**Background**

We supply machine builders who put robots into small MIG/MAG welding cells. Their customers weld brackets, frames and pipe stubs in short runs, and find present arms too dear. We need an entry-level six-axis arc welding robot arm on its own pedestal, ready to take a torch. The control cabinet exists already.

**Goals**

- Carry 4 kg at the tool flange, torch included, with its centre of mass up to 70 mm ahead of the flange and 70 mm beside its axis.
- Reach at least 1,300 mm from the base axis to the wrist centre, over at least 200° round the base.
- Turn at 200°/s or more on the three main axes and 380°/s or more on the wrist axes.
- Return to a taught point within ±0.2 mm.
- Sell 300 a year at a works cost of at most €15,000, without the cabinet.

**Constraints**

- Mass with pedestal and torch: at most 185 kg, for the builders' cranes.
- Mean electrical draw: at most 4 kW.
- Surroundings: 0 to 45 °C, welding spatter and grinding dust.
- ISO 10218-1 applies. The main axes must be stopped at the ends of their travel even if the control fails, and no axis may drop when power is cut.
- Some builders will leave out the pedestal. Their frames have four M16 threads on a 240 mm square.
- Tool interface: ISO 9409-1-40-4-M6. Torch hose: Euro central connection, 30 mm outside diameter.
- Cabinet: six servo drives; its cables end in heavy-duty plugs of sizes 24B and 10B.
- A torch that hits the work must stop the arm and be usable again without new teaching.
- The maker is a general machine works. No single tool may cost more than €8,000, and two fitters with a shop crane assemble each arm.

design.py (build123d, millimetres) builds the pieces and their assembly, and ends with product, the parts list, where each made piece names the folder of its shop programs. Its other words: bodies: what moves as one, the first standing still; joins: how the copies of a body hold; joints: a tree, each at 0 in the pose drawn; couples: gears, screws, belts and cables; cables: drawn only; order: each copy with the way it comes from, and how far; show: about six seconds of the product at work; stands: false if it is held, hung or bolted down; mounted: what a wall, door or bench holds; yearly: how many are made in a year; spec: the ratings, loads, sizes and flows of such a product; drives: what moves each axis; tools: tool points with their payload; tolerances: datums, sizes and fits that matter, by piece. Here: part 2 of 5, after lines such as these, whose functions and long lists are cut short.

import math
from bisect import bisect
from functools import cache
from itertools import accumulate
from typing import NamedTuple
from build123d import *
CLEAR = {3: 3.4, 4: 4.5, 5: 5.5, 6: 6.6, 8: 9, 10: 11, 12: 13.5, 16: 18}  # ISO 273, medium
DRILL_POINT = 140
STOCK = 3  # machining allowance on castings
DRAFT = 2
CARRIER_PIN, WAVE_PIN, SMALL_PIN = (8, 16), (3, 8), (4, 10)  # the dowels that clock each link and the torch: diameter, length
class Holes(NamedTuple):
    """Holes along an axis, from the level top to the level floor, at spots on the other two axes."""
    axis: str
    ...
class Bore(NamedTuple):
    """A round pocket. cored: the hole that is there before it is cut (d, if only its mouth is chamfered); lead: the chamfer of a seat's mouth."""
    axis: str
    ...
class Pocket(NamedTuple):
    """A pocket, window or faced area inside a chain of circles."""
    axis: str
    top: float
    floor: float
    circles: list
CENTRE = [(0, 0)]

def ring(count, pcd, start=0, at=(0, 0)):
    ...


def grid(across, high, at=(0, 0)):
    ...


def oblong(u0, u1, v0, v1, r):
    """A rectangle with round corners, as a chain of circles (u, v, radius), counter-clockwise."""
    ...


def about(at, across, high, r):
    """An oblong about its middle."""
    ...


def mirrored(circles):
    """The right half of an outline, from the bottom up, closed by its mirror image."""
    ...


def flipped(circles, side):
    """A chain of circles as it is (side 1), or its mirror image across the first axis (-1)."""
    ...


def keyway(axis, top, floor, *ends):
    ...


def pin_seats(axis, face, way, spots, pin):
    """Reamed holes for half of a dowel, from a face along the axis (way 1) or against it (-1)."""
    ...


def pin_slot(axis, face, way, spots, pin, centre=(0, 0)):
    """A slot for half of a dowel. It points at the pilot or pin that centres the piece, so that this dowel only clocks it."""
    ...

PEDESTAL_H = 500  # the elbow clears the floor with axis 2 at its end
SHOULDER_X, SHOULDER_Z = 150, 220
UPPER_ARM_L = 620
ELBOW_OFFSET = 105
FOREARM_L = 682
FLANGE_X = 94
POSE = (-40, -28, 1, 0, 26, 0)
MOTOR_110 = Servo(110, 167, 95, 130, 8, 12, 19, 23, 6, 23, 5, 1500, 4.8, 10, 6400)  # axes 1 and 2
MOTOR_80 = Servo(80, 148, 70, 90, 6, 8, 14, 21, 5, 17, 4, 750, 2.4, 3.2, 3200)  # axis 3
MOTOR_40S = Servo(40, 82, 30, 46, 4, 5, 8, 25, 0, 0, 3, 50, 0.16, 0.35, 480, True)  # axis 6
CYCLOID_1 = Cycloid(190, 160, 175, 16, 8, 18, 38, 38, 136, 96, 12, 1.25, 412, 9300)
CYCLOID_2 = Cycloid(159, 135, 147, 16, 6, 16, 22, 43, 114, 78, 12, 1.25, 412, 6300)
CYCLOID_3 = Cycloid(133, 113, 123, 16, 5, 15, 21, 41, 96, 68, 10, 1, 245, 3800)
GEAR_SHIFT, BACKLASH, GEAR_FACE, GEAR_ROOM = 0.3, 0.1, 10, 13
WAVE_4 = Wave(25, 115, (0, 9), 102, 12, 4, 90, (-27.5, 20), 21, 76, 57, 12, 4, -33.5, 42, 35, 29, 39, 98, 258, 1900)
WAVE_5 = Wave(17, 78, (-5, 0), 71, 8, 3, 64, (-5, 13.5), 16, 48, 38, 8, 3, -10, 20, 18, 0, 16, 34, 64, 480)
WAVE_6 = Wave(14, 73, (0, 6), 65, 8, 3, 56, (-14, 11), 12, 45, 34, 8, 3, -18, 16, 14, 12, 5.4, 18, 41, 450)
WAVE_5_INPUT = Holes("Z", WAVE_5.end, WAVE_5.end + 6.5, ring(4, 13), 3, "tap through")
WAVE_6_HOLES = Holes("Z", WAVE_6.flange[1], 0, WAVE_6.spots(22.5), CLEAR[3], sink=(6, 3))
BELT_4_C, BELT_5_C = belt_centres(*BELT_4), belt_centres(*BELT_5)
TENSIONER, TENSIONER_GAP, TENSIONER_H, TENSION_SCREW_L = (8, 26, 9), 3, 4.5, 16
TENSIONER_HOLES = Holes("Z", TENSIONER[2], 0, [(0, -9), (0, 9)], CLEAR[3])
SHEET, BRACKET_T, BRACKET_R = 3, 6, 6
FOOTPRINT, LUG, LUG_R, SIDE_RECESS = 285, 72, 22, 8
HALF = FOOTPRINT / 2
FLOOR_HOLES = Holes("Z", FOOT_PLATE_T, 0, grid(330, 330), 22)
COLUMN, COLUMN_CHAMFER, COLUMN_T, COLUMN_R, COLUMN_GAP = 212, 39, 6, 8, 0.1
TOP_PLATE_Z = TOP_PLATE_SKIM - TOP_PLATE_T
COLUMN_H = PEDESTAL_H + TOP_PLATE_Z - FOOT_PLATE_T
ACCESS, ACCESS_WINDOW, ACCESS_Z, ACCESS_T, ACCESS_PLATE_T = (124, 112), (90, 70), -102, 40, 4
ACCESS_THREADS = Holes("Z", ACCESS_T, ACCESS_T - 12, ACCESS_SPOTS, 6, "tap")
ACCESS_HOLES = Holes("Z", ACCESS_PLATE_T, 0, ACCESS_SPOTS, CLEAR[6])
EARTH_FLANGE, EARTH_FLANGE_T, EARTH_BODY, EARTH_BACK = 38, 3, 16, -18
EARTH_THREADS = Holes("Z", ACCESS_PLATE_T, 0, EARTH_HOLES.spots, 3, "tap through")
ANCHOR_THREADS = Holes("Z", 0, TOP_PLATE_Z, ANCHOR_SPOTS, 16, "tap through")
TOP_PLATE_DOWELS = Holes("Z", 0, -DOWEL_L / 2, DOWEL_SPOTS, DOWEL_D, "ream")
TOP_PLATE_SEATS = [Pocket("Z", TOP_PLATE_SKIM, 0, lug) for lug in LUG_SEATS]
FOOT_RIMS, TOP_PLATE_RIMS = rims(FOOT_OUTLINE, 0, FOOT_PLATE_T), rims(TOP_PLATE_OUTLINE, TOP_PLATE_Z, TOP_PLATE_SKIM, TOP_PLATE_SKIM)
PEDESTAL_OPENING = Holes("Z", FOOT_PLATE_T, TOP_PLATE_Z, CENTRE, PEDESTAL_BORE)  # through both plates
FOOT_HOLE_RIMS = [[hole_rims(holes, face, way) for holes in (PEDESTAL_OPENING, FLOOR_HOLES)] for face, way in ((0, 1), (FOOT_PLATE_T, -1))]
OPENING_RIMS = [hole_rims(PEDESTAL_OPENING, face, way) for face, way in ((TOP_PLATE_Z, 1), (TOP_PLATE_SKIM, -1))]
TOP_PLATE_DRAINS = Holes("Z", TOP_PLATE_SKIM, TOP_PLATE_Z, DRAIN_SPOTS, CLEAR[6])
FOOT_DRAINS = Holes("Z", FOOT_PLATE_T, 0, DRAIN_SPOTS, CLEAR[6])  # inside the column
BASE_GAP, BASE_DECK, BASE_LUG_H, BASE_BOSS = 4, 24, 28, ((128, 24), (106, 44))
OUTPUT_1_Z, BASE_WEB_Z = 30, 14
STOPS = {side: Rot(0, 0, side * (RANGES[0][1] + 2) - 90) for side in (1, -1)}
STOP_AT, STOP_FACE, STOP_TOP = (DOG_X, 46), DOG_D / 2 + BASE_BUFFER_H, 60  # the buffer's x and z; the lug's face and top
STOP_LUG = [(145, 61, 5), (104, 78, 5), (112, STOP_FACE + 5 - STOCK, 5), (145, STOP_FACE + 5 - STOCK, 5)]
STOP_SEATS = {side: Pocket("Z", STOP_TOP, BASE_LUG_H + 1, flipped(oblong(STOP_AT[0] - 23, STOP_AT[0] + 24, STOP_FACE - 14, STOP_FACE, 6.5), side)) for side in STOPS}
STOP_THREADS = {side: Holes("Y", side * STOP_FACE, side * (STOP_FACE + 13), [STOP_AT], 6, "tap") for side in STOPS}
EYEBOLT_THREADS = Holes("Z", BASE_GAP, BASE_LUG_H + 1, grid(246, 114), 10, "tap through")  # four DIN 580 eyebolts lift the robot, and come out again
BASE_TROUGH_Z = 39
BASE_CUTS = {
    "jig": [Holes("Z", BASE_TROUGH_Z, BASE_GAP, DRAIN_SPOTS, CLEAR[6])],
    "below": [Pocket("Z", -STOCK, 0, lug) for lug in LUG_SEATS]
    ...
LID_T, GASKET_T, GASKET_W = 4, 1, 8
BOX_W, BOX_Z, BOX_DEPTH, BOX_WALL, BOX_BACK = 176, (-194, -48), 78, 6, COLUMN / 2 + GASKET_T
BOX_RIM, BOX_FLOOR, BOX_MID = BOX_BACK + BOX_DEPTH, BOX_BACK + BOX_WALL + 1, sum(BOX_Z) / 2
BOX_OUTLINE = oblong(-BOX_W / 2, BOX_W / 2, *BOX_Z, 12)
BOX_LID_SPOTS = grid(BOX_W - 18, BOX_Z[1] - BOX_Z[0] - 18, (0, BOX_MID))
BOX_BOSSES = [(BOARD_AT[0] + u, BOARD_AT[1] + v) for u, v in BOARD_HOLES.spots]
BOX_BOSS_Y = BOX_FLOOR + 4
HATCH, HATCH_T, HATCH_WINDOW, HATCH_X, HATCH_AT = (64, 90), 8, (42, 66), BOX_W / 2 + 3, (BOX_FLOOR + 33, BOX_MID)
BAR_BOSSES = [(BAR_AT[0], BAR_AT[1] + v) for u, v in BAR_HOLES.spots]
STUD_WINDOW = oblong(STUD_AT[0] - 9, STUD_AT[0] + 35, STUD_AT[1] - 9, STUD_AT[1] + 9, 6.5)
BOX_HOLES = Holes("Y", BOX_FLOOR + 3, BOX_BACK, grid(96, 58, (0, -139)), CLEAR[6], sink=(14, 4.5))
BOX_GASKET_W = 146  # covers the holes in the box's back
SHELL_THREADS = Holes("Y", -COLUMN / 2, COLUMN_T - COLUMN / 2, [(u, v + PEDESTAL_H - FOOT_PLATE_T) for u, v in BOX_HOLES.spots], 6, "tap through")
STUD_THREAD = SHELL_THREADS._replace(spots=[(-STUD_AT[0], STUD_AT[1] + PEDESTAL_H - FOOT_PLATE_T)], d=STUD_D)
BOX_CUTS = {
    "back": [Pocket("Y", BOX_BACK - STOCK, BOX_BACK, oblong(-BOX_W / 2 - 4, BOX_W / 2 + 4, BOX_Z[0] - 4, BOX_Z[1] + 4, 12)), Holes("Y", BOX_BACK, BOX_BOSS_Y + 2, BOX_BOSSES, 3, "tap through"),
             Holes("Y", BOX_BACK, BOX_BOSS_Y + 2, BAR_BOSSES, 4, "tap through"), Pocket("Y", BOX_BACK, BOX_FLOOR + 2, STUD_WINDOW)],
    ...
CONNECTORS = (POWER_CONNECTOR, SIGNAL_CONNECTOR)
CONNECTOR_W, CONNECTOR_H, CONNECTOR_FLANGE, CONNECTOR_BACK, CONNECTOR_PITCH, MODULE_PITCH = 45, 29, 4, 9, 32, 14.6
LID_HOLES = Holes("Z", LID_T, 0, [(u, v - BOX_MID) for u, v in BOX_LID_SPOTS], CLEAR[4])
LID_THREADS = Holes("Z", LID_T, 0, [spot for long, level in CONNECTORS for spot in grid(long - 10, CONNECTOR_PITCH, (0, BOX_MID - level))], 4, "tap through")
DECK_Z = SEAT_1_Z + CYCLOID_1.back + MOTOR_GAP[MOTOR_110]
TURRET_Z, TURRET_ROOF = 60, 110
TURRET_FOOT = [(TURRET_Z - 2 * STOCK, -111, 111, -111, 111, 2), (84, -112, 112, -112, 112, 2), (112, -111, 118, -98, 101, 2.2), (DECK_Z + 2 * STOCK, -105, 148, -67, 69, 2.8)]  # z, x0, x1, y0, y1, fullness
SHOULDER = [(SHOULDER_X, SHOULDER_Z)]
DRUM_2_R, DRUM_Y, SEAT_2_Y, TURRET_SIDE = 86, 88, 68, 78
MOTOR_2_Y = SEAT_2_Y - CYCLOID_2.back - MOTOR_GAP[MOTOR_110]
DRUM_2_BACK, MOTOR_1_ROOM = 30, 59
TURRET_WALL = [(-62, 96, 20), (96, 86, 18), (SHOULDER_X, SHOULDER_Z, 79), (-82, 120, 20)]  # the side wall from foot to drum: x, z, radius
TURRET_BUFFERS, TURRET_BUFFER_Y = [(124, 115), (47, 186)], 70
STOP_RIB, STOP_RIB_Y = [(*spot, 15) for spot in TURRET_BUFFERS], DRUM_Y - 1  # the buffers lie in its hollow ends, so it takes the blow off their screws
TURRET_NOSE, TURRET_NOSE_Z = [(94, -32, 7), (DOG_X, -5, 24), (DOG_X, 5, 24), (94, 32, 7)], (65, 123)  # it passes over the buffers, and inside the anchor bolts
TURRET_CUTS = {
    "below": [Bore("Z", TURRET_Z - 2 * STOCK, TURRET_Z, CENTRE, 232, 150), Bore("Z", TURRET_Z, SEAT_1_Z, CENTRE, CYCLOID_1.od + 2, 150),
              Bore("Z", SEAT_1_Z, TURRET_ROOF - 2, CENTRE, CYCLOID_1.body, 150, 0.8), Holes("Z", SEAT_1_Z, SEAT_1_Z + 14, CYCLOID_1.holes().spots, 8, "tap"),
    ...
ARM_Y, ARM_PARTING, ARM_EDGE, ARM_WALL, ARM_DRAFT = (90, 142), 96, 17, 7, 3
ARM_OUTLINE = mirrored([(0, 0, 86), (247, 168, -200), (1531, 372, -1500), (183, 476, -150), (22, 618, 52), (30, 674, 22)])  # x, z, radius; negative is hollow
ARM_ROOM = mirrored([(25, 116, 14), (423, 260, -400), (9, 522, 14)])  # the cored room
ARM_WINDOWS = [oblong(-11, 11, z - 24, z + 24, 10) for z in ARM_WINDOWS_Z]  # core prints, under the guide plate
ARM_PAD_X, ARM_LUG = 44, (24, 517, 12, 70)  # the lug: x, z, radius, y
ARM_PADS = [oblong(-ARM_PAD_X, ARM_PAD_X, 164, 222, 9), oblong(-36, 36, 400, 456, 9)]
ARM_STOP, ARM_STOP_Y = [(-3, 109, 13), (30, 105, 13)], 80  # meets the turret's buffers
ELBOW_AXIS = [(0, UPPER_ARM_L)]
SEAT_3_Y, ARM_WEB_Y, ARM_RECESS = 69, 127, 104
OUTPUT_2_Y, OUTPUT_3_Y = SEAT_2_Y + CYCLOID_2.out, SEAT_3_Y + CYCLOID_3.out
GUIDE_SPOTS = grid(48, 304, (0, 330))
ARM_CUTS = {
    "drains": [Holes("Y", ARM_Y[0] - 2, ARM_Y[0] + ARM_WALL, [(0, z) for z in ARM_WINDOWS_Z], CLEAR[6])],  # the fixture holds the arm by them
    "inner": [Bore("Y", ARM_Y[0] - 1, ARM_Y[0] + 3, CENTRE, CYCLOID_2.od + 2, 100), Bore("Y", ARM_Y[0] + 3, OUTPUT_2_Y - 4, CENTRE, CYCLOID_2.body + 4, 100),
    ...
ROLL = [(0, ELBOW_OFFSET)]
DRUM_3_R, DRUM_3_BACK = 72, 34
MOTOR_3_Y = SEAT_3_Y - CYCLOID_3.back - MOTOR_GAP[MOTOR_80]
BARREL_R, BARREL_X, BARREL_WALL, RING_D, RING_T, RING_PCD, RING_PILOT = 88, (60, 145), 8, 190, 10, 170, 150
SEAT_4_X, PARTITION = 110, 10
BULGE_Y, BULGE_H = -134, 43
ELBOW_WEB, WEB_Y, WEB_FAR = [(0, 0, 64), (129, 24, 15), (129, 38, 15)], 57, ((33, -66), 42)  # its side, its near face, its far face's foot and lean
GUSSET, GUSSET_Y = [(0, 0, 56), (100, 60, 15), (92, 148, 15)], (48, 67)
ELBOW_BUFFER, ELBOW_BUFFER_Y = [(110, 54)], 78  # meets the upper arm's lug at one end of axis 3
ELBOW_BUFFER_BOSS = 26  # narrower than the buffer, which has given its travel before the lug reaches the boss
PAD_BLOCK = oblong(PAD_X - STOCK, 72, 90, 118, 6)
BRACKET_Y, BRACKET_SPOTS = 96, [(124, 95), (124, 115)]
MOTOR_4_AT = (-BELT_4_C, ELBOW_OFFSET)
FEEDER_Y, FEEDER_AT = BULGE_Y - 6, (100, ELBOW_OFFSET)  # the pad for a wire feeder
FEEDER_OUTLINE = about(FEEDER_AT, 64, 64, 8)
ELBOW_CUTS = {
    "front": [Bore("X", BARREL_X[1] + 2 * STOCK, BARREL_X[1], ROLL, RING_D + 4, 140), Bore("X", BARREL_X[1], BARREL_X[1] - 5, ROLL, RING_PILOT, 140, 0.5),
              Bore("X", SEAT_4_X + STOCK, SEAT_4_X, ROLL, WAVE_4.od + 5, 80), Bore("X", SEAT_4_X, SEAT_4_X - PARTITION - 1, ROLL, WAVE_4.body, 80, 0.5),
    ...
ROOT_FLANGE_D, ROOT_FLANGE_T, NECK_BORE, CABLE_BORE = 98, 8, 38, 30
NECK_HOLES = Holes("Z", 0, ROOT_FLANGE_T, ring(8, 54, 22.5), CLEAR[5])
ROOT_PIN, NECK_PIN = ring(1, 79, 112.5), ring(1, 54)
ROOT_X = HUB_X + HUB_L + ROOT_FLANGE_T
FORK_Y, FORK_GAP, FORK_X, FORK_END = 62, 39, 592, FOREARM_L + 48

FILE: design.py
FOREARM_ROWS = [(ROOT_X - STOCK, 34, 34, 2), (200, 34, 34, 2), (300, 34, 34, 2), (360, 37, 35, 2.2), (405, 46, 39, 3), (440, 60, 44, 5), (480, 70, 46, 8), (560, 72, 46, 8), (FORK_END + 6, 72, 46, 8)]  # x, half width, half height, fullness
FOREARM_NECK = [(0, ROOT_X - STOCK - 1), (32, ROOT_X - STOCK - 1), (32, 180), (52, 212), (0, 212)]  # the cored way in: diameter, x
FOREARM_ROOM = [(205, 27, 27, 2), (300, 28, 28, 2), (360, 30, 29, 2.2), (405, 39, 32, 3), (440, 50, 36, 4), (480, 55, 37, 5), (568, 55, 37, 5)]
FORK_BEVEL = (24, 26)  # the crotch is cut back by so much, from this height outward
WRIST_AXIS, MOTOR_5_X, MOTOR_5_TURN = [(FOREARM_L, 0)], FOREARM_L - BELT_5_C, 90
SEAT_5_Y, MOTOR_5_Y, BELT_5_Y = 45, 37, 55.5
FORK_COVER = [(514, -27, 16), (FOREARM_L + 17, -17, 26), (FOREARM_L + 17, 17, 26), (514, 27, 16)]
FORK_COVER_T = 3
FORK_POCKET = [(520, -21, 14), (FOREARM_L - 20, -21, 14), (FOREARM_L - 20, 21, 14), (520, 21, 14)]
FORK_SPOTS = [(x, side * z) for x, z in ((502.5, 16), (552, 39), (602, 39), (652, 39), (FOREARM_L + 33, 30)) for side in (-1, 1)]
FORK_COVER_HOLES = Holes("Z", FORK_COVER_T, 0, FORK_SPOTS, CLEAR[3])
SLIDE_5, SLIDE_5_SPOTS = (22, 33), grid(20, 56)
TENSIONER_5_X = MOTOR_5_X + SLIDE_5[0] + TENSIONER_GAP + TENSIONER[0] / 2
CHEEK, CHEEK_Y, CHEEK_X = [(u, v, r + 2) for u, v, r in FORK_COVER], -50, FORK_X + 3  # the dark cheek: its outline, its seat, where it thickens
FOREARM_WINDOW, CHEEK_WINDOW = oblong(507, 566, -29, 29, 10), oblong(507, 586, -29, 29, 6.5)
# Behind their clamp the cores of motor 6 lie side by side in two flat screened sleeves. These are wound about axis 5 like a clock spring, 2.0 turns against
# the wall of their room and 3.1 on the drum, of which the axis uses 0.8. They only bend, to 10 times their thickness at the least
FLAT_LEAD, SPRING_ROOM, SPRING_DRUM, SPRING_FLOOR, SPRING_TURNS = (10, 1.6), 70, 30, CHEEK_Y - 2, 2.5
LEAD_CLAMP, LEAD_CLAMP_AT, LEAD_CLAMP_SPOTS = (8, -21, 4.5, 11), (577, -7.5), [(-17, 5.5), (-11.5, 6.5)]  # wide, from, to, high; its screw; its two leads
LEAD_CLAMP_HOLE = Holes("Z", LEAD_CLAMP[3], 0, CENTRE, CLEAR[4], sink=(7.4, 6))
CHEEK_HOLES = Holes("Y", -FORK_Y, CHEEK_Y, grid(44, 72, (541, 0)), CLEAR[5], sink=(9.5, 5.5))
CHEEK_PINS, CHEEK_PIN = [(540, 36), (540, -36)], (5, 16)  # the cheek centres itself on the bearing and is screwed down; then these are reamed through both
CHEEK_PIN_HOLES, FOREARM_PIN_HOLES = Holes("Y", -FORK_Y, CHEEK_Y, CHEEK_PINS, CHEEK_PIN[0], "ream through"), Holes("Y", CHEEK_Y, CHEEK_Y + CHEEK_PIN[1] / 2 + 1, CHEEK_PINS, CHEEK_PIN[0], "blind")
NECK_PIN_HOLE = pin_seats("X", ROOT_X, 1, NECK_PIN, SMALL_PIN)
BEARING = (30, 42, 7)  # ISO 15, 61806
BEARING_Y, BEARING_FLOAT = -39.5, 0.6  # reducer 5 locates the wrist; this bearing floats
FOREARM_CUTS = {
    "belt side": [Pocket("Y", FORK_Y + STOCK + 1, FORK_Y, oblong(430, FORK_END + 6, -52, 52, 11)), Pocket("Y", FORK_Y, SEAT_5_Y, FORK_POCKET), Bore("Y", FORK_Y, SEAT_5_Y, WRIST_AXIS, WAVE_5.od + 1),
                  Bore("Y", SEAT_5_Y, FORK_GAP - STOCK - 1, WRIST_AXIS, WAVE_5.body, lead=0.4), Pocket("Y", SEAT_5_Y, MOTOR_5_Y, [(520, -21, 14), (559, -28.5, 6.5), (559, 28.5, 6.5), (520, 21, 14)]),
                  Pocket("Y", SEAT_5_Y, MOTOR_5_Y, oblong(550, 586, -17, 17, 6.5)), Pocket("Y", MOTOR_5_Y, 27, oblong(507, MOTOR_5_X + 23, -22, 22, 6.5)),
                  Holes("Y", SEAT_5_Y, FORK_GAP - STOCK, ring(WAVE_5.count, WAVE_5.pcd, 0, WRIST_AXIS[0]), 3, "tap through"), Holes("Y", FORK_Y, FORK_Y - 7, FORK_SPOTS, 3, "tap"),
                  Holes("Y", MOTOR_5_Y, 28, [(MOTOR_5_X + u, v) for u, v in SLIDE_5_SPOTS], 4, "tap through"), Holes("Y", MOTOR_5_Y, MOTOR_5_Y - 6, [(TENSIONER_5_X + u, v) for u, v in TENSIONER_HOLES.spots], 3, "tap")],
    "cable side": [Pocket("Y", -FORK_Y - STOCK - 1, -FORK_Y, oblong(430, 510, -52, 52, 11)), Pocket("Y", -FORK_Y, CHEEK_Y, oblong(CHEEK[0][0] - CHEEK[0][2] - 0.5, 606, -60, 60, 11)),
                   Pocket("Y", FORK_GAP - 2 * STOCK, FORK_GAP, oblong(FORK_X + 2, FORK_END + 8, -58, 58, 11)),  # the face beside which the wrist swings
                   Holes("Y", CHEEK_Y, CHEEK_Y + 11, CHEEK_HOLES.spots, 5, "tap"), Holes("Y", CHEEK_Y, CHEEK_Y + 8, [LEAD_CLAMP_AT], 4, "tap")],
    "root": [Bore("X", ROOT_X - STOCK, ROOT_X, CENTRE, 74), Bore("X", ROOT_X, ROOT_X + 8, CENTRE, NECK_BORE, lead=0.5), Holes("X", ROOT_X, ROOT_X + 14, NECK_HOLES.spots, 5, "tap"), NECK_PIN_HOLE],
    "with the cheek": [FOREARM_PIN_HOLES],
}
CHEEK_CUTS = {
    "inner": [Pocket("Y", -FORK_GAP, CHEEK_Y, oblong(484, CHEEK_X, -58, 58, 11)), Bore("Y", -FORK_GAP, BEARING_Y - BEARING[2] - BEARING_FLOAT, WRIST_AXIS, BEARING[1], lead=0.4),
              Bore("Y", BEARING_Y - BEARING[2] - BEARING_FLOAT, CHEEK_Y + 1.5, WRIST_AXIS, BEARING[1] - 3), Bore("Y", CHEEK_Y + 1.5, SPRING_FLOOR - 1, WRIST_AXIS, SPRING_DRUM + 1),
              keyway("Y", -FORK_GAP, -FORK_GAP - 3, (FOREARM_L + 36, 0), (FOREARM_L + 47, 0))],
    "outer": [Pocket("Y", -FORK_Y, CHEEK_Y + 1, CHEEK_WINDOW), Pocket("Y", -FORK_Y, SPRING_FLOOR, oblong(570, FOREARM_L + 2, -SPRING_ROOM / 2, -14, 6.5)),
              Bore("Y", -FORK_Y, SPRING_FLOOR, WRIST_AXIS, SPRING_ROOM), Pocket("Y", -FORK_Y, -FORK_GAP - 4, oblong(CHEEK_X + 4, FOREARM_L - SPRING_ROOM / 2 - 5, -9, 33, 10.5)),
              CHEEK_HOLES, Holes("Y", -FORK_Y, -FORK_Y + 7, FORK_SPOTS, 3, "tap")],
    "with the forearm": [CHEEK_PIN_HOLES],
}
PULLEY_5 = (-6, 4.5)  # its two faces, from the end of the reducer's input
PULLEY_5_HOLES = Holes("Z", PULLEY_5[0] + 3.2, 0, WAVE_5_INPUT.spots, CLEAR[3])

# ------------------------------------------------------------------ wrist (axis 5 is y, axis 6 is x)
WRIST_W, WRIST_X, WRIST_Z, WRIST_EDGE = 75, (-47, 72), (-42, 58), 1
WRIST_OUTLINE = [(WRIST_X[0] + 6, WRIST_Z[0] + 6, 6), (WRIST_X[1] - 5, WRIST_Z[0] + 5, 5), (WRIST_X[1] - 20, WRIST_Z[1] - 20, 20), (WRIST_X[0] + 8, WRIST_Z[1] - 8, 8)]
MOTOR_6_X, WRIST_ROOM = 46, (-25, 21.5, -24, 45)
OUTPUT_5_Y, TRUNNION_Y, TRUNNION_D, TRUNNION_T, TRUNNION_BORE = SEAT_5_Y - WAVE_5.out, -31, 62, 6, 24
TRUNNION_HOLES = Holes("Z", TRUNNION_T, 0, ring(6, 54), CLEAR[3], sink=(6, 3.2))
WRIST_OUTPUT_HOLES = Holes("Y", WRIST_ROOM[1] + 3.2, OUTPUT_5_Y, WAVE_5.threads().spots, CLEAR[3])
WRIST_COVER, WRIST_COVER_SPOTS = oblong(-35, 35, -35, 49, 5), grid(60, 72, (0, 7))
WRIST_COVER_HOLES = Holes("Z", 0, SHEET, WRIST_COVER_SPOTS, CLEAR[3])
WRIST_PLUGS = Holes("Y", WRIST_W / 2, 8, [(62, -22), (62, 22)], 6, "tap through")  # for a hose holder; blanked
WRIST_PIN = pin_seats("Y", OUTPUT_5_Y, -1, WAVE_5.pin_seat().spots, WAVE_PIN)
MOTOR_6_HOLES = Holes("X", WRIST_X[1] + WAVE_6.span[0] - 1, MOTOR_6_X, MOTOR_40S.holes().spots, CLEAR[4], sink=(8, 4.5))
BUSH_BORE, BUSH_END, TRUNNION_FLARE = 20, FORK_Y + TRUNNION_Y, 5  # the bush lines the trunnion, whose mouth is flared for the leads, and its head is their drum
BUSH_SLOT = Pocket("Z", BUSH_END, BUSH_END - FLAT_LEAD[0] - 1, [(-r, 0, 5.5) for r in (5, SPRING_DRUM / 2 + 2)])
WRIST_GROMMET, WRIST_GROMMET_SPOTS, WRIST_CORES = (11, 17), [(-2, -4), (2, 4)], (3, 4)  # from and to in the bush; it grips the cores, which are gathered round again
WRIST_CUTS = {
    "belt side": [Bore("Y", WRIST_W / 2, OUTPUT_5_Y + 1.5, CENTRE, WAVE_5.body + 2), Bore("Y", OUTPUT_5_Y + 1.5, OUTPUT_5_Y, CENTRE, WAVE_5.out_d, lead=0.3),
                  WRIST_OUTPUT_HOLES._replace(top=OUTPUT_5_Y, floor=12), WRIST_PIN],
    "rear": [Pocket("X", WRIST_X[0], MOTOR_6_X, oblong(*WRIST_ROOM, 10.5)), Holes("X", WRIST_X[0], WRIST_X[0] + 7, WRIST_COVER_SPOTS, 3, "tap")],
    "cable side": [Bore("Y", -WRIST_W / 2, TRUNNION_Y, CENTRE, TRUNNION_D, lead=0.4), Bore("Y", TRUNNION_Y, WRIST_ROOM[0] + 11, CENTRE, 47),
                   Holes("Y", TRUNNION_Y, TRUNNION_Y + 8, TRUNNION_HOLES.spots, 3, "tap"), Holes("Y", 10, WRIST_OUTPUT_HOLES.top, WRIST_OUTPUT_HOLES.spots, 6, "flat"),
                   keyway("Y", -WRIST_W / 2, 3 - WRIST_W / 2, (36, 0), (WRIST_X[1] + 1, 0))],
    "front": [Bore("X", WRIST_X[1], WRIST_X[1] + WAVE_6.span[0] - 1, CENTRE, WAVE_6.body, lead=0.4), Bore("X", WRIST_X[1] + WAVE_6.span[0] - 1, MOTOR_6_X - 1, CENTRE, MOTOR_40S.pilot, lead=0.3),
              MOTOR_6_HOLES, Holes("X", WRIST_X[1], WRIST_X[1] - 7, WAVE_6_HOLES.spots, 3, "tap"), keyway("X", WRIST_X[1], WRIST_X[1] - 5, (0, 40), (0, 53))],
    "jig": [WRIST_PLUGS],
}

# ------------------------------------------------------------------ tool flange, ISO 9409-1-40-4-M6, and what it carries
TOOL_FLANGE_D, TOOL_FLANGE_T, ISO_SPIGOT, ISO_RECESS, ISO_PCD, ISO_PIN = 68, FLANGE_X - WRIST_X[1] - WAVE_6.out, 50, 25, 40, 6
TOOL_FLANGE_HOLES = Holes("Z", TOOL_FLANGE_T, 0, WAVE_6.threads().spots, CLEAR[3], sink=(6, 3.4))
TOOL_SPIGOT_PLAY = 0.08  # in the reducer's recess: room for the scatter of the tight dowel beside it
PIN_SPOT, PIN_L = [(0, -ISO_PCD / 2)], 12
TOOL_FLANGE_PINS = [Holes("Z", TOOL_FLANGE_T, TOOL_FLANGE_T - 6, PIN_SPOT, ISO_PIN, "ream"), Holes("Z", TOOL_FLANGE_T, 0, WAVE_6.pin_seat().spots, WAVE_PIN[0], "ream through")]
TOOL_FLANGE_CUTS = [TOOL_FLANGE_HOLES, Holes("Z", TOOL_FLANGE_T, 0, ring(4, ISO_PCD, 45), 6, "tap through"), *TOOL_FLANGE_PINS, keyway("Z", TOOL_FLANGE_T - 4, TOOL_FLANGE_T - 6, (0, 29), (0, 35))]
# The collision sensor carries the torch. Its spring holds the can on the hub's seats; a knock tilts the can, which opens the stop circuit, and it seats itself again.
NOSE_D, NOSE_L, NOSE_CAP_T, NOSE_FLAT, NOSE_GAP, NOSE_SEAM = 70, 56, 4, 32, 2, 11  # the can and its cap add 60
NOSE_HUB, NOSE_BALL, NOSE_GIVE, NOSE_TRIP, NOSE_STUD = 10, 58, 8, 15, (8, 10)  # the hub's height and ball; degrees and N m; the spring's adjusting screw
NOSE_HOLES = Holes("Z", NOSE_HUB, 0, ring(4, ISO_PCD, 45), CLEAR[6], sink=(11, 6))
NOSE_SLOT = pin_slot("Z", 0, 1, PIN_SPOT, (ISO_PIN, PIN_L))
NOSE_CAP_HOLES = Holes("Z", NOSE_CAP_T, 0, ring(6, 61), CLEAR[3])
STEM_X, STEM, STEM_SPOTS, STEM_PIN_SPOTS = 121, (36, 28), [(-8, 0), (8, 0)], [(0, -10), (0, 10)]
NOSE_THREADS = [Holes("Z", NOSE_L, NOSE_L - 7, NOSE_CAP_HOLES.spots, 3, "tap"), Holes("Y", NOSE_FLAT, NOSE_FLAT - 12, [(0, STEM_X - FLANGE_X + u) for u, v in STEM_SPOTS], 6, "tap")]
NOSE_PINS = pin_seats("Y", NOSE_FLAT, -1, [(v, STEM_X - FLANGE_X) for u, v in STEM_PIN_SPOTS], SMALL_PIN)
NOSE_CUTS = [Pocket("Y", NOSE_D / 2, NOSE_FLAT, oblong(-26, 26, STEM_X - FLANGE_X - STEM[0] / 2 - 0.5, STEM_X - FLANGE_X + STEM[0] / 2 + 0.5, 6.5)), *NOSE_THREADS,
             NOSE_PINS, Holes("Z", NOSE_L, NOSE_HUB, NOSE_HOLES.spots, NOSE_HOLES.sink[0])]
GLAND, GLAND_Z, SENSOR_PLUG, SENSOR_PLUG_X = (6, 4), 5.5, 8, -34  # the gland of the sensor's lead on the can, and its plug under the torch's boot
TORCH_AT, TORCH_TILT, NECK_BEND = (111, 105), 11, 22
CLAMP_L, CLAMP_BORE, CLAMP_R, CLAMP_FOOT, CLAMP_SLIT = 56, 40, 26, 34, 2
CLAMP_OUTLINE = [(-11, -31, 3), (11, -31, 3), (20.6, -25.4, -6.5), (0, 0, CLAMP_R), (-28.7, 15.6, -6.5), (-36, 6, 3), (-36, -6, 3), (-28.7, -15.6, -6.5), (0, 0, CLAMP_R), (-20.6, -25.4, -6.5)]
CLAMP_SEAT = Bore("X", -CLAMP_L / 2, CLAMP_L / 2, CENTRE, CLAMP_BORE, lead=0.5)
CLAMP_RELIEF = Pocket("Z", -CLAMP_FOOT, 0.5 - CLAMP_R, oblong(-40, -2, -27, 27, 6.5))
CLAMP_SPOTS = [(17, -7.5), (17, 7.5)]
CLAMP_HOLES = Holes("Z", CLAMP_R, -CLAMP_FOOT, CLAMP_SPOTS, CLEAR[5], sink=(9, CLAMP_R + CLAMP_FOOT - 8))
PINCH_HOLES = Holes("Z", 13, 0, [(-14, -32.5), (14, -32.5)], CLEAR[5], sink=(9.5, 4.5))
PINCH_THREADS = Holes("Z", 0, -14, PINCH_HOLES.spots, 5, "tap through")
STEM_OUTLINE = oblong(-STEM[0] / 2, STEM[0] / 2, -STEM[1] / 2, STEM[1] / 2, 3)
STEM_HOLES = Holes("Z", 42, 0, STEM_SPOTS, CLEAR[6], sink=(11, 22))
STEM_THREADS = Holes("Z", -CLAMP_FOOT, -CLAMP_FOOT - 10, CLAMP_SPOTS, 5, "tap")  # in the torch's frame
CLAMP_PIN_SPOTS = [(3, -9), (24.5, 9)]
STEM_TOP_PINS = pin_seats("Z", -CLAMP_FOOT, -1, CLAMP_PIN_SPOTS, SMALL_PIN)
CLAMP_PINS = [pin_slot("Z", -CLAMP_FOOT, 1, CLAMP_PIN_SPOTS[:1], SMALL_PIN, CLAMP_PIN_SPOTS[1]), pin_seats("Z", -CLAMP_FOOT, 1, CLAMP_PIN_SPOTS[1:], SMALL_PIN)]
STEM_PINS = [pin_seats("Z", 0, 1, STEM_PIN_SPOTS[:1], SMALL_PIN), pin_slot("Z", 0, 1, STEM_PIN_SPOTS[1:], SMALL_PIN)]
STEM_DIMPLE = Holes("X", STEM[0] / 2, STEM[0] / 2 - 2, [(0, 22)], 4, "blind")
TORCH_KEY, NECK_SPIGOT = (6, 5), (16, 12, 6.5)  # the key on the torch's shank: wide, long; the neck's spigot: across, long, its flat
CLAMP_NOTCH = Pocket("X", -CLAMP_L / 2, TORCH_KEY[1] + 1 - CLAMP_L / 2, [(0, r, TORCH_KEY[0] / 2) for r in (CLAMP_BORE / 2 - 1, CLAMP_R + 1)])
TORCH_NECK, NECK_D, NECK_R, NOZZLE_AT, NOZZLE_L = (76, 114, 184), 22, 70, 46, 85  # the neck: its start, its collar's end, its bend's corner
BOOT, NECK_NUT, NECK_THREAD, WIRE_BORE = (48, 38, -90), 48, 36, 5  # the boot: its two diameters and its end
NOZZLE, NOZZLE_THREAD, TIP_AT = (25, 18), 20, 55
NOZZLE_SEAT = Pos(0, 0, TORCH_NECK[2]) * Rot(0, NECK_BEND, 0) * Pos(0, 0, NOZZLE_AT)
SENSOR_PLUG_SEAT = Pos(BOOT[0] / 2 + 7, 0, SENSOR_PLUG_X) * Rot(0, 90, 0)

BASE = Pos(0, 0, PEDESTAL_H)
TURRET = BASE * Rot(0, 0, POSE[0] - 90)
UPPER_ARM = TURRET * Pos(SHOULDER_X, 0, SHOULDER_Z) * Rot(0, POSE[1], 0)
ELBOW = UPPER_ARM * Pos(0, 0, UPPER_ARM_L) * Rot(0, POSE[2], 0)
ROLL_AXIS = ELBOW * Pos(0, 0, ELBOW_OFFSET)
FOREARM = ROLL_AXIS * Rot(POSE[3], 0, 0)
WRIST = FOREARM * Pos(FOREARM_L, 0, 0) * Rot(0, POSE[4], 0)
TOOL = WRIST * Rot(POSE[5], 0, 0)
TORCH_ON_TOOL = Pos(TORCH_AT[0], 0, TORCH_AT[1]) * Rot(0, TORCH_TILT, 0)
TORCH = TOOL * TORCH_ON_TOOL
CLAMP_ON_STEM = Pos(-STEM_X, 0, -NOSE_FLAT) * TORCH_ON_TOOL


# ------------------------------------------------------------------ ways of drawing
WAYS = {"+X": (1, 0, 0), "-X": (-1, 0, 0), "+Y": (0, 1, 0), "-Y": (0, -1, 0), "+Z": (0, 0, 1), "-Z": (0, 0, -1)}
UP = (Align.CENTER, Align.CENTER, Align.MIN)


def point(axis, level, spot=(0, 0)):
    u, v = spot
    return Vector({"X": (level, u, v), "Y": (u, level, v), "Z": (u, v, level)}[axis])


def way_of(feature):
    """The side from which a feature is cut."""
    return ("+" if feature.top > feature.floor else "-") + feature.axis


def seat(way, level, spot=(0, 0), turn=0):
    """The place of a round piece whose own z points along way."""
    return Plane(point(way[1], level, spot), WAYS["+Y" if way[1] == "X" else "+X"], WAYS[way]).location * Rot(0, 0, turn)


def tangents(circles, inset=0):
    """For each circle of a chain: where the outline meets it, its arc's middle, and where it leaves."""
    normals = [math.atan2(b[1] - a[1], b[0] - a[0]) - math.acos(max(-1, min(1, (a[2] - b[2]) / math.dist(a[:2], b[:2])))) for a, b in zip(circles, circles[1:] + circles[:1])]
    arcs = []
    for (u, v, r), start, end in zip(circles, normals[-1:] + normals, normals):
        turn = (end - start) % math.tau if r > 0 else -((start - end) % math.tau)
        arcs.append([(u + (r - inset) * math.cos(t), v + (r - inset) * math.sin(t)) for t in (start, start + turn / 2, end)])
    return arcs


def outline(circles, axis="Z", level=0, inset=0):
    """The face inside a chain of circles joined by their tangents."""
    arcs = [[point(axis, level, p) for p in arc] for arc in tangents(circles, inset)]
    edges = [Edge.make_three_point_arc(*arc) for arc in arcs] + [Edge.make_line(a[2], b[0]) for a, b in zip(arcs, arcs[1:] + arcs[:1]) if (a[2] - b[0]).length > 1e-4]
    return Face(Wire(edges))


def prism(circles, axis, start, end, inset=0):
    return Solid.extrude(outline(circles, axis, start, inset), point(axis, end - start))


def drafted(circles, axis, start, end, edge=0, draft=DRAFT, inset=0):
    """A prism that narrows toward its end, with that end's edge rounded."""
    way, lean = point(axis, end - start), abs(end - start) * math.tan(math.radians(draft))
    solid = Solid.make_loft([outline(circles, axis, start, inset).outer_wire(), outline(circles, axis, end, inset + lean).outer_wire()], ruled=True)
    return solid.fillet(edge, max(solid.faces(), key=lambda f: f.center().dot(way)).edges()) if edge else solid


def parted(circles, axis, low, parting, high, edge=0):
    """A prism that narrows both ways from the mould's parting."""
    return drafted(circles, axis, parting, high, edge).fuse(drafted(circles, axis, parting, low))


def chamfered(lower, upper):
    """A plate between its two rims."""
    with BuildPart() as plate:
        extrude(outline(lower.circles, "Z", lower.top), upper.top - lower.top, dir=(0, 0, 1))
        for end, rim in ((0, lower), (-1, upper)):
            chamfer(plate.faces().sort_by(Axis.Z)[end].edges(), abs(rim.top - rim.floor))
    return plate.part


def turned(profile, at=Location()):
    """The solid of a profile of (diameter, z) or (diameter, z, corner radius)."""
    face = Face(Wire.make_polygon([(p[0] / 2, 0, p[1]) for p in profile]))
    for d, z, r in (p for p in profile if len(p) > 2):
        face = face.fillet_2d(r, [face.vertices().sort_by_distance((d / 2, 0, z))[0]])
    return Solid.revolve(face, 360, Axis.Z).moved(at)


def round_boss(way, start, end, spot, d, edge=0, draft=DRAFT):
    """A cast boss, or with Mode.SUBTRACT a cast hollow, that narrows from start to end."""
    high = abs(end - start)
    tip = (d - 2 * high * math.tan(math.radians(draft)), high)
    return turned([(0, 0), (d, 0), (*tip, edge) if edge else tip, (0, high)], seat(way, start, spot))


def cutters(feature):
    """What a feature takes away."""
    if isinstance(feature, Pocket):
        return [prism(feature.circles, feature.axis, feature.top, feature.floor)]
    deep, d = abs(feature.top - feature.floor), feature.d
    if isinstance(feature, Bore):
        profile = [(d + 2 * feature.lead, 0), (d, -feature.lead)][:1 + bool(feature.lead)] + [(d, -deep), (0, -deep)]
    else:
        (core, drilled), (wide, sunk) = feature.drill, feature.sink
        profile = [(feature.cone, 0), (d, (d - feature.cone) / 2)] if feature.cone else [(wide, 0), (wide, -sunk)] * bool(wide) + [(d, -sunk)]
        profile += [(d, -deep)]
        profile += [(0, -deep)] if "through" in feature.kind or feature.kind == "flat" else [(core, -deep), (core, -drilled)] * (drilled > deep) + [(0, -drilled - core / 2 / math.tan(math.radians(DRILL_POINT / 2)))]
    tool = turned([(0, 0)] + profile)
    return [tool.moved(seat(way_of(feature), feature.top, spot)) for spot in feature.spots]


def cut(*features):
    """Takes features out of the piece that is being built."""
    add([tool for feature in features for tool in cutters(feature)], mode=Mode.SUBTRACT)


def spin(profile):
    """Starts a round piece from its profile of (diameter, z)."""
    with BuildSketch(Plane.XZ) as half:
        with BuildLine():
            Polyline(*[(d / 2, z) for d, z in profile], close=True)
        make_face()
    revolve(half.sketch, Axis.Z)


def steps(outside, inside=(), edge=0.5):
    """The profile of a round piece from (diameter, z from, z to) outside and inside, from the bottom up, with its outer edges chamfered."""
    corners = [(d, z) for d, *ends in outside for z in ends] + ([(d, z) for d, *ends in inside for z in ends][::-1] or [(0, outside[-1][2]), (0, outside[0][1])])
    profile = []
    for a, b, c in zip(corners[-1:] + corners, corners, corners[1:] + corners[:1]):
        if edge and b[0] and (b[0] - a[0]) * (c[1] - b[1]) - (b[1] - a[1]) * (c[0] - b[0]) > 0:
            profile += [(b[0] + 2 * edge * ((n[0] > b[0]) - (n[0] < b[0])), b[1] + edge * ((n[1] > b[1]) - (n[1] < b[1]))) for n in (a, c)]
        else:
            profile.append(b)
    return profile


def section(x, y0, y1, z0, z1, power, mid, slope):
    """A superellipse across x, widest at the height mid, from which both halves lean in by slope."""
    y, half, edges = (y0 + y1) / 2, (y1 - y0) / 2, []
    for high in (z1 - mid, z0 - mid):
        lean = min(slope * abs(high), 0.6 * half)
        turns = [k * math.pi / 400 for k in range(401)]
        rise = [abs(math.sin(t)) ** (2 / power) if 0 < k < 400 else 0 for k, t in enumerate(turns)]
        fine = [Vector(x, y + (half - lean * r) * math.copysign(abs(math.cos(t)) ** (2 / power), math.cos(t)), mid + high * r) for t, r in zip(turns, rise)]
        run = [0, *accumulate((b - a).length for a, b in zip(fine, fine[1:]))]
        spots = [(bisect(run, s := run[-1] * k / 16) - 1, s) for k in range(1, 16)]
        points = [fine[0], *(fine[i] + (fine[i + 1] - fine[i]) * ((s - run[i]) / (run[i + 1] - run[i])) for i, s in spots), fine[-1]]
        ways = [Vector(0, -lean, way * high).normalized() * (run[-1] / 16) for way in (1, -1)]
        edges.append(Edge.make_spline(points, ways, parameters=list(range(17)), scale=False))
    return Wire(edges)


def even(rows, count):
    """Rows at even steps, on curves that pass through the given ones and never overshoot them."""
    lengths = [b[0] - a[0] for a, b in zip(rows, rows[1:])]
    rates = [[(v - u) / h for u, v in zip(a, b)] for a, b, h in zip(rows, rows[1:], lengths)]
    slopes = [rates[0], *([2 * p * q / (p + q) if p * q > 0 else 0 for p, q in zip(a, b)] for a, b in zip(rates, rates[1:])), rates[-1]]
    out = []
    for i in range(count):
        s, k = i * sum(lengths) / (count - 1), 0
        while k < len(lengths) - 1 and s > lengths[k]:
            s, k = s - lengths[k], k + 1
        t, h = s / lengths[k], lengths[k]
        out.append([(1 + 2 * t) * (1 - t) ** 2 * a + t * (1 - t) ** 2 * h * p + t * t * (3 - 2 * t) * b + t * t * (t - 1) * h * q for a, b, p, q in zip(rows[k], rows[k + 1], slopes[k], slopes[k + 1])])
    return out


def body(rows, count, at=Plane.XY):
    """A smooth solid along x through rows (x, y0, y1, z0, z1, fullness, mid)."""
    return Solid.make_loft([at * section(*row, math.tan(math.radians(DRAFT))) for row in even(rows, count)])


UPRIGHT = Plane(origin=(0, 0, 0), x_dir=(0, 0, 1), z_dir=(0, 1, 0))  # for rows of (z, x0, x1, y0, y1)

def flange(at, width, leg, angle=90):
    """A bend and its leg. The plane lies on the sheet's inner face: x out of its edge, y the way it folds."""
    with BuildSketch(at) as side:
        with Locations((0, BRACKET_R)):
            Circle(BRACKET_R + BRACKET_T)
            Circle(BRACKET_R, mode=Mode.SUBTRACT)
            Polygon((0, 0), (0, -leg), *ring(1, 2 * leg, angle - 90), align=None, mode=Mode.INTERSECT)
        with Locations(Pos(0, BRACKET_R) * Rot(0, 0, angle - 90) * Pos(BRACKET_R, 0)):
            Rectangle(BRACKET_T, leg - BRACKET_R, align=Align.MIN)
    extrude(side.sketch, width, dir=at.z_dir)


def gear(module, teeth, shift):
    """The face of an involute spur gear, 20 degrees, with a tooth on +x."""
    pitch, angle = module * teeth / 2, math.radians(20)
    base, tip, root = pitch * math.cos(angle), pitch + module * (1 + shift), pitch - module * (1.25 - shift)
    involute = lambda r: math.tan(a := math.acos(min(1, base / r))) - a
    half = lambda r: (module * (math.pi / 2 + 2 * shift * math.tan(angle)) - BACKLASH) / (2 * pitch) + involute(pitch) - involute(r)
    at = lambda r, t: (r * math.cos(t), r * math.sin(t), 0)
    radii, edges = [root + (tip - root) * k / 5 for k in range(6)], []
    for t in (math.tau * k / teeth for k in range(teeth)):
        edges += [Edge.make_spline([at(r, t - half(r)) for r in radii]), Edge.make_line(at(tip, t - half(tip)), at(tip, t + half(tip))),
                  Edge.make_spline([at(r, t + half(r)) for r in radii[::-1]]), Edge.make_line(at(root, t + half(root)), at(root, t + math.tau / teeth - half(root)))]
    return Face(Wire(edges))


# ------------------------------------------------------------------ castings: each as cast, then as machined
def machined(casting, cuts):
    with BuildPart() as piece:
        add(casting)
        for features in cuts.values():
            cut(*features)
    return piece.part


@cache
def base_casting():
    side = HALF - SIDE_RECESS
    with BuildPart() as base:
        add(parted(oblong(-side, side, -side, side, LUG_R), "Z", BASE_GAP, BASE_WEB_Z, BASE_DECK, 3))
        lug = [(HALF - LUG + 7, HALF - LUG + 7, 7), (HALF - 7, HALF - LUG + 7, 7), (HALF - LUG_R, HALF - LUG_R, LUG_R), (HALF - LUG + 7, HALF - 7, 7)]
        with PolarLocations(0, 4):
            add(parted(lug, "Z", -STOCK, BASE_WEB_Z, BASE_LUG_H + 1, 4))
        (wide, low), (narrow, high) = BASE_BOSS
        add(turned([(0, low - 4), (2 * wide + 9, low - 4), (2 * narrow, high, 8), (0, high)]))
        add([at * drafted(flipped(STOP_LUG, hand), "Z", BASE_DECK - 4, STOP_TOP, 3) for hand, at in STOPS.items()])
        add([round_boss(way, BASE_WEB_Z, end, spot, 27) for spot in EYEBOLT_THREADS.spots for way, end in (("+Z", BASE_LUG_H + 1), ("-Z", BASE_GAP + 0.5))])
        add(round_boss("-Z", high + 1, BASE_TROUGH_Z, CENTRE[0], CYCLOID_1.od + 8, 3, 10), mode=Mode.SUBTRACT)  # room for the heads of the case screws
        add(round_boss("-Z", BASE_TROUGH_Z + 1, OUTPUT_1_Z + STOCK, CENTRE[0], CYCLOID_1.out_d - 8, 3, 10), mode=Mode.SUBTRACT)
        add(round_boss("+Z", BASE_GAP - 1, BASE_WEB_Z - STOCK, CENTRE[0], 120, 3, 10), mode=Mode.SUBTRACT)
    return base.part


def make_base():
    with BuildPart() as base:
        add(machined(base_casting(), BASE_CUTS))
        for side, at in STOPS.items():
            with Locations(at):
                cut(STOP_SEATS[side], STOP_THREADS[side])
    return base.part


@cache
def box_casting():
    top = BOX_RIM + 2
    u, low, high = BOX_W / 2 - BOX_WALL, BOX_Z[0] + BOX_WALL + 3, BOX_Z[1] - BOX_WALL
    with BuildPart() as box:
        add([drafted(BOX_OUTLINE, "Y", BOX_FLOOR, end, edge, 1.5, -1.5) for end, edge in ((top, 0), (BOX_BACK - 2, 3))])
        add(drafted(about((HATCH_X - 4, BOX_MID), 14, HATCH[1] + 4, 3), "Y", BOX_FLOOR, BOX_FLOOR + HATCH[0] + 2, 0, 1.5))  # the hatch's pad
        add(drafted(oblong(-u, u, low, high, 9), "Y", top + 0.1, BOX_FLOOR, 3, 1.5), mode=Mode.SUBTRACT)
        add([round_boss("+Y", BOX_FLOOR - 2, top, spot, 16, 0, 1.5) for spot in BOX_LID_SPOTS])
        add([round_boss("+Y", BOX_FLOOR - 2, BOX_BOSS_Y + 2, spot, 10, 0, 8) for spot in BOX_BOSSES] + [round_boss("+Y", BOX_FLOOR - 2, BOX_BOSS_Y + 2, spot, 13, 0, 8) for spot in BAR_BOSSES])
    return box.part


def make_connector_box():
    return machined(box_casting(), BOX_CUTS)


def gabled(axis, low, high, half=250):
    """The room between two levels on x or z, which close in toward both sides of the parting at y = 0."""
    drop, along, across = half * math.tan(math.radians(1.2)), point(axis, 1), point("X" if axis == "Z" else "Z", half)
    corners = [(0, low), (half, low + drop), (half, high - drop), (0, high), (-half, high - drop), (-half, low + drop)]
    return Solid.extrude(Face(Wire.make_polygon([along * level + (0, y, 0) - across for y, level in corners])), 2 * across)


@cache
def turret_skin():
    with BuildPart() as turret:
        add(drafted(TURRET_WALL, "Y", DRUM_2_BACK + 4, TURRET_SIDE, 9))
        add(prism(oblong(-130, MOTOR_1_ROOM + 3, DECK_Z - 12, 330, 8), "Y", 0, MOTOR_1_ROOM), mode=Mode.SUBTRACT)  # motor 1 stands beside the wall
        add(body([(*row, 0) for row in TURRET_FOOT], 9, UPRIGHT) & gabled("Z", TURRET_Z - STOCK - 2.5, DECK_Z + STOCK + 1))
        d, high = 2 * DRUM_2_R, DRUM_Y + STOCK - DRUM_2_BACK
        add(turned([(0, 0), (d + 2, 0, 8), (d - 1, high), (0, high)], seat("+Y", DRUM_2_BACK, SHOULDER[0])))
        add(drafted(oblong(SHOULDER_X - 58, SHOULDER_X + 58, SHOULDER_Z - 58, SHOULDER_Z + 58, 14), "Y", DRUM_2_BACK + 9, MOTOR_2_Y - STOCK))  # boss for motor 2
        add(drafted([(62, 104, 12), (116, 108, 12), (178, 150, 10), (96, 150, 10)], "Y", DRUM_2_BACK + 8, 2, 5))  # rib under the drum
        add(drafted(TURRET_NOSE, "Z", TURRET_NOSE_Z[0] - 1, TURRET_NOSE_Z[1] + 1, 6, 0) & gabled("Z", *TURRET_NOSE_Z))
        add([drafted(STOP_RIB, "Y", TURRET_BUFFER_Y + 2, STOP_RIB_Y + STOCK), drafted([(u, v, 12) for u, v in TURRET_BUFFERS[::-1] + SHOULDER], "Y", TURRET_BUFFER_Y + 2, STOP_RIB_Y - 2)])  # the rib, and its web to the drum
    return turret.part


def turret_rooms():
    """The cored rooms of the two reducers."""
    lower = [(0, TURRET_Z - 30), (CYCLOID_1.body - 6, TURRET_Z - 30), (CYCLOID_1.body - 6, TURRET_ROOF, 4), (MOTOR_110.pilot - 6, TURRET_ROOF), (MOTOR_110.pilot - 6, DECK_Z + 25), (0, DECK_Z + 25)]
    upper = [(0, 0), (MOTOR_110.pilot - 6, 0), (MOTOR_110.pilot - 6, 41), (CYCLOID_2.body - 6, 41, 3), (CYCLOID_2.body - 6, SEAT_2_Y + STOCK), (CYCLOID_2.od - 5, SEAT_2_Y + STOCK, 3), (CYCLOID_2.od - 5, 100), (0, 100)]
    return [turned(lower), turned(upper, seat("+Y", 0, SHOULDER[0]))]


def make_turret():
    with BuildPart() as casting:
        add(turret_skin())
        add(turret_rooms(), mode=Mode.SUBTRACT)
    return machined(casting.part, TURRET_CUTS)


@cache
def upper_arm_skin():
    inner, outer = ARM_Y
    with BuildPart() as arm:
        add([drafted(ARM_OUTLINE, "Y", ARM_PARTING, outer, ARM_EDGE, ARM_DRAFT), drafted(ARM_OUTLINE, "Y", ARM_PARTING, inner, 3, ARM_DRAFT)])
        add([drafted(pad, "Y", ARM_PARTING, end, edge) for pad in ARM_PADS for end, edge in ((outer - 20, 5), (inner - 2, 4))])
        add([round_boss("+Y", outer - 22, outer + 2, spot, 14) for spot in GUIDE_SPOTS] + [drafted(ARM_STOP, "Y", ARM_PARTING, ARM_STOP_Y, 3)])
        add(round_boss("-Y", ARM_PARTING, ARM_LUG[3], ARM_LUG[:2], 2 * ARM_LUG[2] + 2, 7))
        add([round_boss("-Y", outer + 1, ARM_WEB_Y + STOCK, spot, ARM_RECESS - 5, 3, 5) for spot in CENTRE + ELBOW_AXIS], mode=Mode.SUBTRACT)
        add([round_boss("+Y", inner - 1, OUTPUT_2_Y - 4, CENTRE[0], CYCLOID_2.body - 4, 3, 5), round_boss("+Y", inner - 1, OUTPUT_3_Y - 4, ELBOW_AXIS[0], CYCLOID_3.body - 4, 3, 5)], mode=Mode.SUBTRACT)
    return arm.part


def upper_arm_room():
    return drafted(ARM_ROOM, "Y", ARM_Y[0] + ARM_WALL, ARM_Y[1] - ARM_WALL, 10, ARM_DRAFT)


def make_upper_arm():
    with BuildPart() as casting:
        add(upper_arm_skin())
        add([upper_arm_room()] + [prism(window, "Y", ARM_Y[1] - 2 * ARM_WALL, ARM_Y[1] + 1) for window in ARM_WINDOWS], mode=Mode.SUBTRACT)
    return machined(casting.part, ARM_CUTS)


@cache
def elbow_skin():
    rear, front = BARREL_X[0] - STOCK, BARREL_X[1] + STOCK
    with BuildPart() as elbow:
        (y, z), lean = WEB_FAR
        web = drafted(ELBOW_WEB, "Y", -96, WEB_Y, 9, 1.3).split(far := Plane((0, y, z), (1, 0, 0), Vector(0, 1, 0).rotate(Axis.X, lean)))
        add(web.fillet(5, web.faces().filter_by(far).edges()))
        add(prism(oblong(-90, 47, -90, 90, 12), "Y", -100, MOTOR_3_Y - STOCK), mode=Mode.SUBTRACT)  # motor 3 lies beside the web
        barrel = [(0, rear - 3), (2 * BARREL_R - 3, rear - 3, 14), (2 * BARREL_R, front - 28, 20), (RING_D, front - 18, 8), (RING_D, front + 3), (0, front + 3)]
        add(turned(barrel, seat("+X", 0, ROLL[0])) & gabled("X", rear - 2, front + 2))
        add(drafted(oblong(rear - 0.7, front - 4, ELBOW_OFFSET - BULGE_H - 2, ELBOW_OFFSET + BULGE_H + 2, 7), "Y", -50, BULGE_Y, 5, 1.2))
        add([drafted(GUSSET, "Y", *GUSSET_Y, 6), drafted(FEEDER_OUTLINE, "Y", BULGE_Y + 4, FEEDER_Y - STOCK)])
        high = DRUM_Y + STOCK - DRUM_3_BACK
        add(turned([(0, 0), (2 * DRUM_3_R + 2, 0, 8), (2 * DRUM_3_R - 1, high), (0, high)], seat("+Y", DRUM_3_BACK)))
        add(drafted(oblong(-43, 43, -43, 43, 12), "Y", DRUM_3_BACK + 9, MOTOR_3_Y - STOCK + 0.5))  # boss for motor 3
        add([round_boss("+Y", 40, ELBOW_BUFFER_Y + STOCK, ELBOW_BUFFER[0], ELBOW_BUFFER_BOSS), drafted(PAD_BLOCK, "Y", GUSSET_Y[1] - 8, DRUM_Y, 3)])
        add(drafted(oblong(108, 140, 85, 125, 7), "Y", 76, BRACKET_Y + STOCK))
    return elbow.part


def elbow_rooms():
    """The cored rooms of reducer 4 and its belt, and of reducer 3."""
    rear, wall, inside = BARREL_X[0] + 13, SEAT_4_X - PARTITION, 2 * (BARREL_R - BARREL_WALL)
    barrel = [(0, rear), (inside - 16, rear, 8), (inside - 16, wall, 5), (WAVE_4.body - 6, wall), (WAVE_4.body - 6, SEAT_4_X + 2), (RING_PILOT - 6, SEAT_4_X + 2, 4), (RING_PILOT - 6, 175), (0, 175)]
    drum = [(0, 0), (MOTOR_80.pilot - 6, 0), (MOTOR_80.pilot - 6, 44), (CYCLOID_3.body - 6, 44, 3), (CYCLOID_3.body - 6, SEAT_3_Y + STOCK), (CYCLOID_3.od - 5, SEAT_3_Y + STOCK, 3), (CYCLOID_3.od - 5, 100), (0, 100)]
    return [turned(barrel, seat("+X", 0, ROLL[0])), prism([(*MOTOR_4_AT, 30), (*ROLL[0], 33)], "X", BARREL_X[0] - 25, wall - 4),
            prism(oblong(BULGE_Y + 8, -84, ELBOW_OFFSET - 28, ELBOW_OFFSET + 28, 10), "X", rear + 2, BARREL_X[1] - 10), turned(drum, seat("+Y", 0))]


def make_elbow_housing():
    with BuildPart() as casting:
        add(elbow_skin())
        add(elbow_rooms(), mode=Mode.SUBTRACT)
    return machined(casting.part, ELBOW_CUTS)


@cache
def forearm_skin():
    side, (back, low), high = FORK_Y + STOCK, FORK_BEVEL, FOREARM_ROWS[-1][2]
    slope = math.tan(math.radians(1.5))
    with BuildPart() as forearm:
        add(body([(x, -w, w, -h, h, n, 0) for x, w, h, n in FOREARM_ROWS], 28))
        with BuildSketch(Plane.YZ):  # the flat sides
            Polygon((side + 1, 0), (side + 1 - 60 * slope, 60), (-side - 1 + 60 * slope, 60), (-side - 1, 0), (-side - 1 + 60 * slope, -60), (side + 1 - 60 * slope, -60), align=None)
        extrude(amount=FORK_END + 10, mode=Mode.INTERSECT)
        add(prism([(0, 0, 90), (FORK_END - 31, -19, 30), (FORK_END - 120, 0, 120), (FORK_END - 31, 19, 30)], "Y", -80, 80), mode=Mode.INTERSECT)  # the cheek's blunt end
        for gap in (oblong(FORK_X, FORK_END + 30, -90, FORK_GAP - STOCK, 8), oblong(500, FORK_X + 30, -90, CHEEK_Y - STOCK, 6)):  # the wrist's room, and the seat of the dark cheek
            add([drafted(gap, "Z", 0, way * (high + 4), 0, -1.2) for way in (-1, 1)], mode=Mode.SUBTRACT)
        with BuildSketch(Plane.XZ.offset(1 - FORK_GAP)):  # the crotch is bevelled for the flange at the ends of its swing
            Polygon((FORK_X + 4, low - 3), (FORK_X + 4, high + 4), (FORK_X - back - 5, high + 4), align=None)
            mirror(about=Plane.XZ)
        extrude(amount=2 * FORK_Y, dir=(0, -1, 0), mode=Mode.SUBTRACT)
    return forearm.part


def forearm_room():
    """The cored room from the root to motor 5, open to the cable side."""
    with BuildPart() as room:
        add(body([(x, -w, w, -h, h, n, 0) for x, w, h, n in FOREARM_ROOM], 22))
        add(turned(FOREARM_NECK, seat("+X", 0)))
        add([prism(oblong(498, 600, MOTOR_5_Y - 8, 80, 6), "Z", -50, 50), prism(oblong(484, 600, -80, CHEEK_Y + 10, 6), "Z", -50, 50)], mode=Mode.SUBTRACT)  # the walls that carry motor 5 and the cheek
        add(prism(FOREARM_WINDOW, "Y", -30, -FORK_Y - 6))
    return room.part


def make_forearm():
    with BuildPart() as casting:
        add(forearm_skin())
        add(forearm_room(), mode=Mode.SUBTRACT)
    return machined(casting.part, FOREARM_CUTS)


def make_wrist_housing():
    with BuildPart() as block:
        add(prism(WRIST_OUTLINE, "Y", -WRIST_W / 2, WRIST_W / 2))
        chamfer([edge for face in block.faces().filter_by(Axis.Y) for edge in face.edges()], WRIST_EDGE)
    return machined(block.part, WRIST_CUTS)


def make_cheek():
    with BuildPart() as blank:
        extrude(outline(CHEEK, "Y", -FORK_Y), FORK_Y - FORK_GAP, dir=(0, 1, 0))
    return machined(blank.part, CHEEK_CUTS)


# ------------------------------------------------------------------ the pedestal's weldment
def make_foot_plate():
    with BuildPart() as plate:
        add(chamfered(*FOOT_RIMS))
        cut(PEDESTAL_OPENING, FLOOR_HOLES, FOOT_DRAINS)
        cut(*FOOT_HOLE_RIMS[0], *FOOT_HOLE_RIMS[1])
    return plate.part


def column_corners():
    """The eight bends of the column, as circles of its outside."""
    r = COLUMN_R + COLUMN_T
    a, b = COLUMN / 2 - r, COLUMN / 2 - COLUMN_CHAMFER - r * math.tan(math.pi / 8)
    return mirrored([(b, -a, r), (a, -b, r), (a, b, r), (b, a, r)])


def column_half():
    with BuildPart() as shell:
        with BuildSketch():
            add(outline(column_corners()))
            add(outline(column_corners(), inset=COLUMN_T), mode=Mode.SUBTRACT)
            split(bisect_by=Plane.XZ.offset(COLUMN_GAP / 2))
        extrude(amount=COLUMN_H)
    return shell.part


def make_rear_shell():
    with BuildPart() as shell:
        add(column_half())
        cut(SHELL_THREADS, STUD_THREAD)
    return shell.part


def make_front_shell():
    with BuildPart() as shell:
        add(column_half())
        with BuildSketch(Plane.XZ):
            with Locations((0, COLUMN_H - TOP_PLATE_Z + ACCESS_Z)):
                RectangleRounded(*ACCESS_WINDOW, 8)
        extrude(amount=COLUMN, mode=Mode.SUBTRACT)
    return shell.part


def make_top_plate():
    with BuildPart() as plate:
        add(chamfered(*TOP_PLATE_RIMS))
        cut(PEDESTAL_OPENING, TOP_PLATE_DRAINS, *TOP_PLATE_SEATS, ANCHOR_THREADS, TOP_PLATE_DOWELS)
        cut(*OPENING_RIMS)
    return plate.part


def make_access_frame():
    with BuildPart() as frame:
        with BuildSketch():
            RectangleRounded(*ACCESS, 4)
            RectangleRounded(*ACCESS_WINDOW, 8, mode=Mode.SUBTRACT)
        extrude(amount=ACCESS_T)
        cut(ACCESS_THREADS)
    return frame.part


# ------------------------------------------------------------------ sheet
def make_access_plate():
    with BuildPart() as plate:
        with BuildSketch():
            RectangleRounded(*ACCESS, 4)
            Circle(EARTH_BODY / 2 + 0.5, mode=Mode.SUBTRACT)
        extrude(amount=ACCESS_PLATE_T)
        cut(ACCESS_HOLES, EARTH_THREADS)
    return plate.part


def make_connector_plate():
    with BuildPart() as plate:
        with BuildSketch():
            RectangleRounded(BOX_W, BOX_Z[1] - BOX_Z[0], BOX_OUTLINE[0][2])
            for long, level in CONNECTORS:  # cut-outs for sizes 24B and 10B, EN 175301-801
                with Locations((0, BOX_MID - level)):
                    RectangleRounded(long - 28, CONNECTOR_PITCH + 4, 3, mode=Mode.SUBTRACT)
        extrude(amount=LID_T)
        cut(LID_HOLES, LID_THREADS)
    return plate.part


def flat_gasket(outside, inside, holes):
    with BuildPart() as gasket:
        extrude(outside - inside, GASKET_T, dir=(0, 0, 1))
        cut(holes)
    return gasket.part


def make_connector_gasket():
    across, high = BOX_W / 2, BOX_Z[1] - BOX_MID
    return flat_gasket(outline(oblong(-across, across, -high, high, BOX_OUTLINE[0][2])), outline(oblong(GASKET_W - across, across - GASKET_W, GASKET_W - high, high - GASKET_W, 24)), LID_HOLES)


def make_box_gasket():
    with BuildPart() as gasket:
        with BuildSketch():
            RectangleRounded(BOX_GASKET_W, BOX_Z[1] - BOX_Z[0], BOX_OUTLINE[0][2])
            add(outline([(u, BOX_MID - v, r) for u, v, r in STUD_WINDOW[::-1]]), mode=Mode.SUBTRACT)
        extrude(amount=GASKET_T)
        cut(Holes("Z", GASKET_T, 0, [(u, BOX_MID - v) for u, v in BOX_HOLES.spots], BOX_HOLES.d))
    return gasket.part
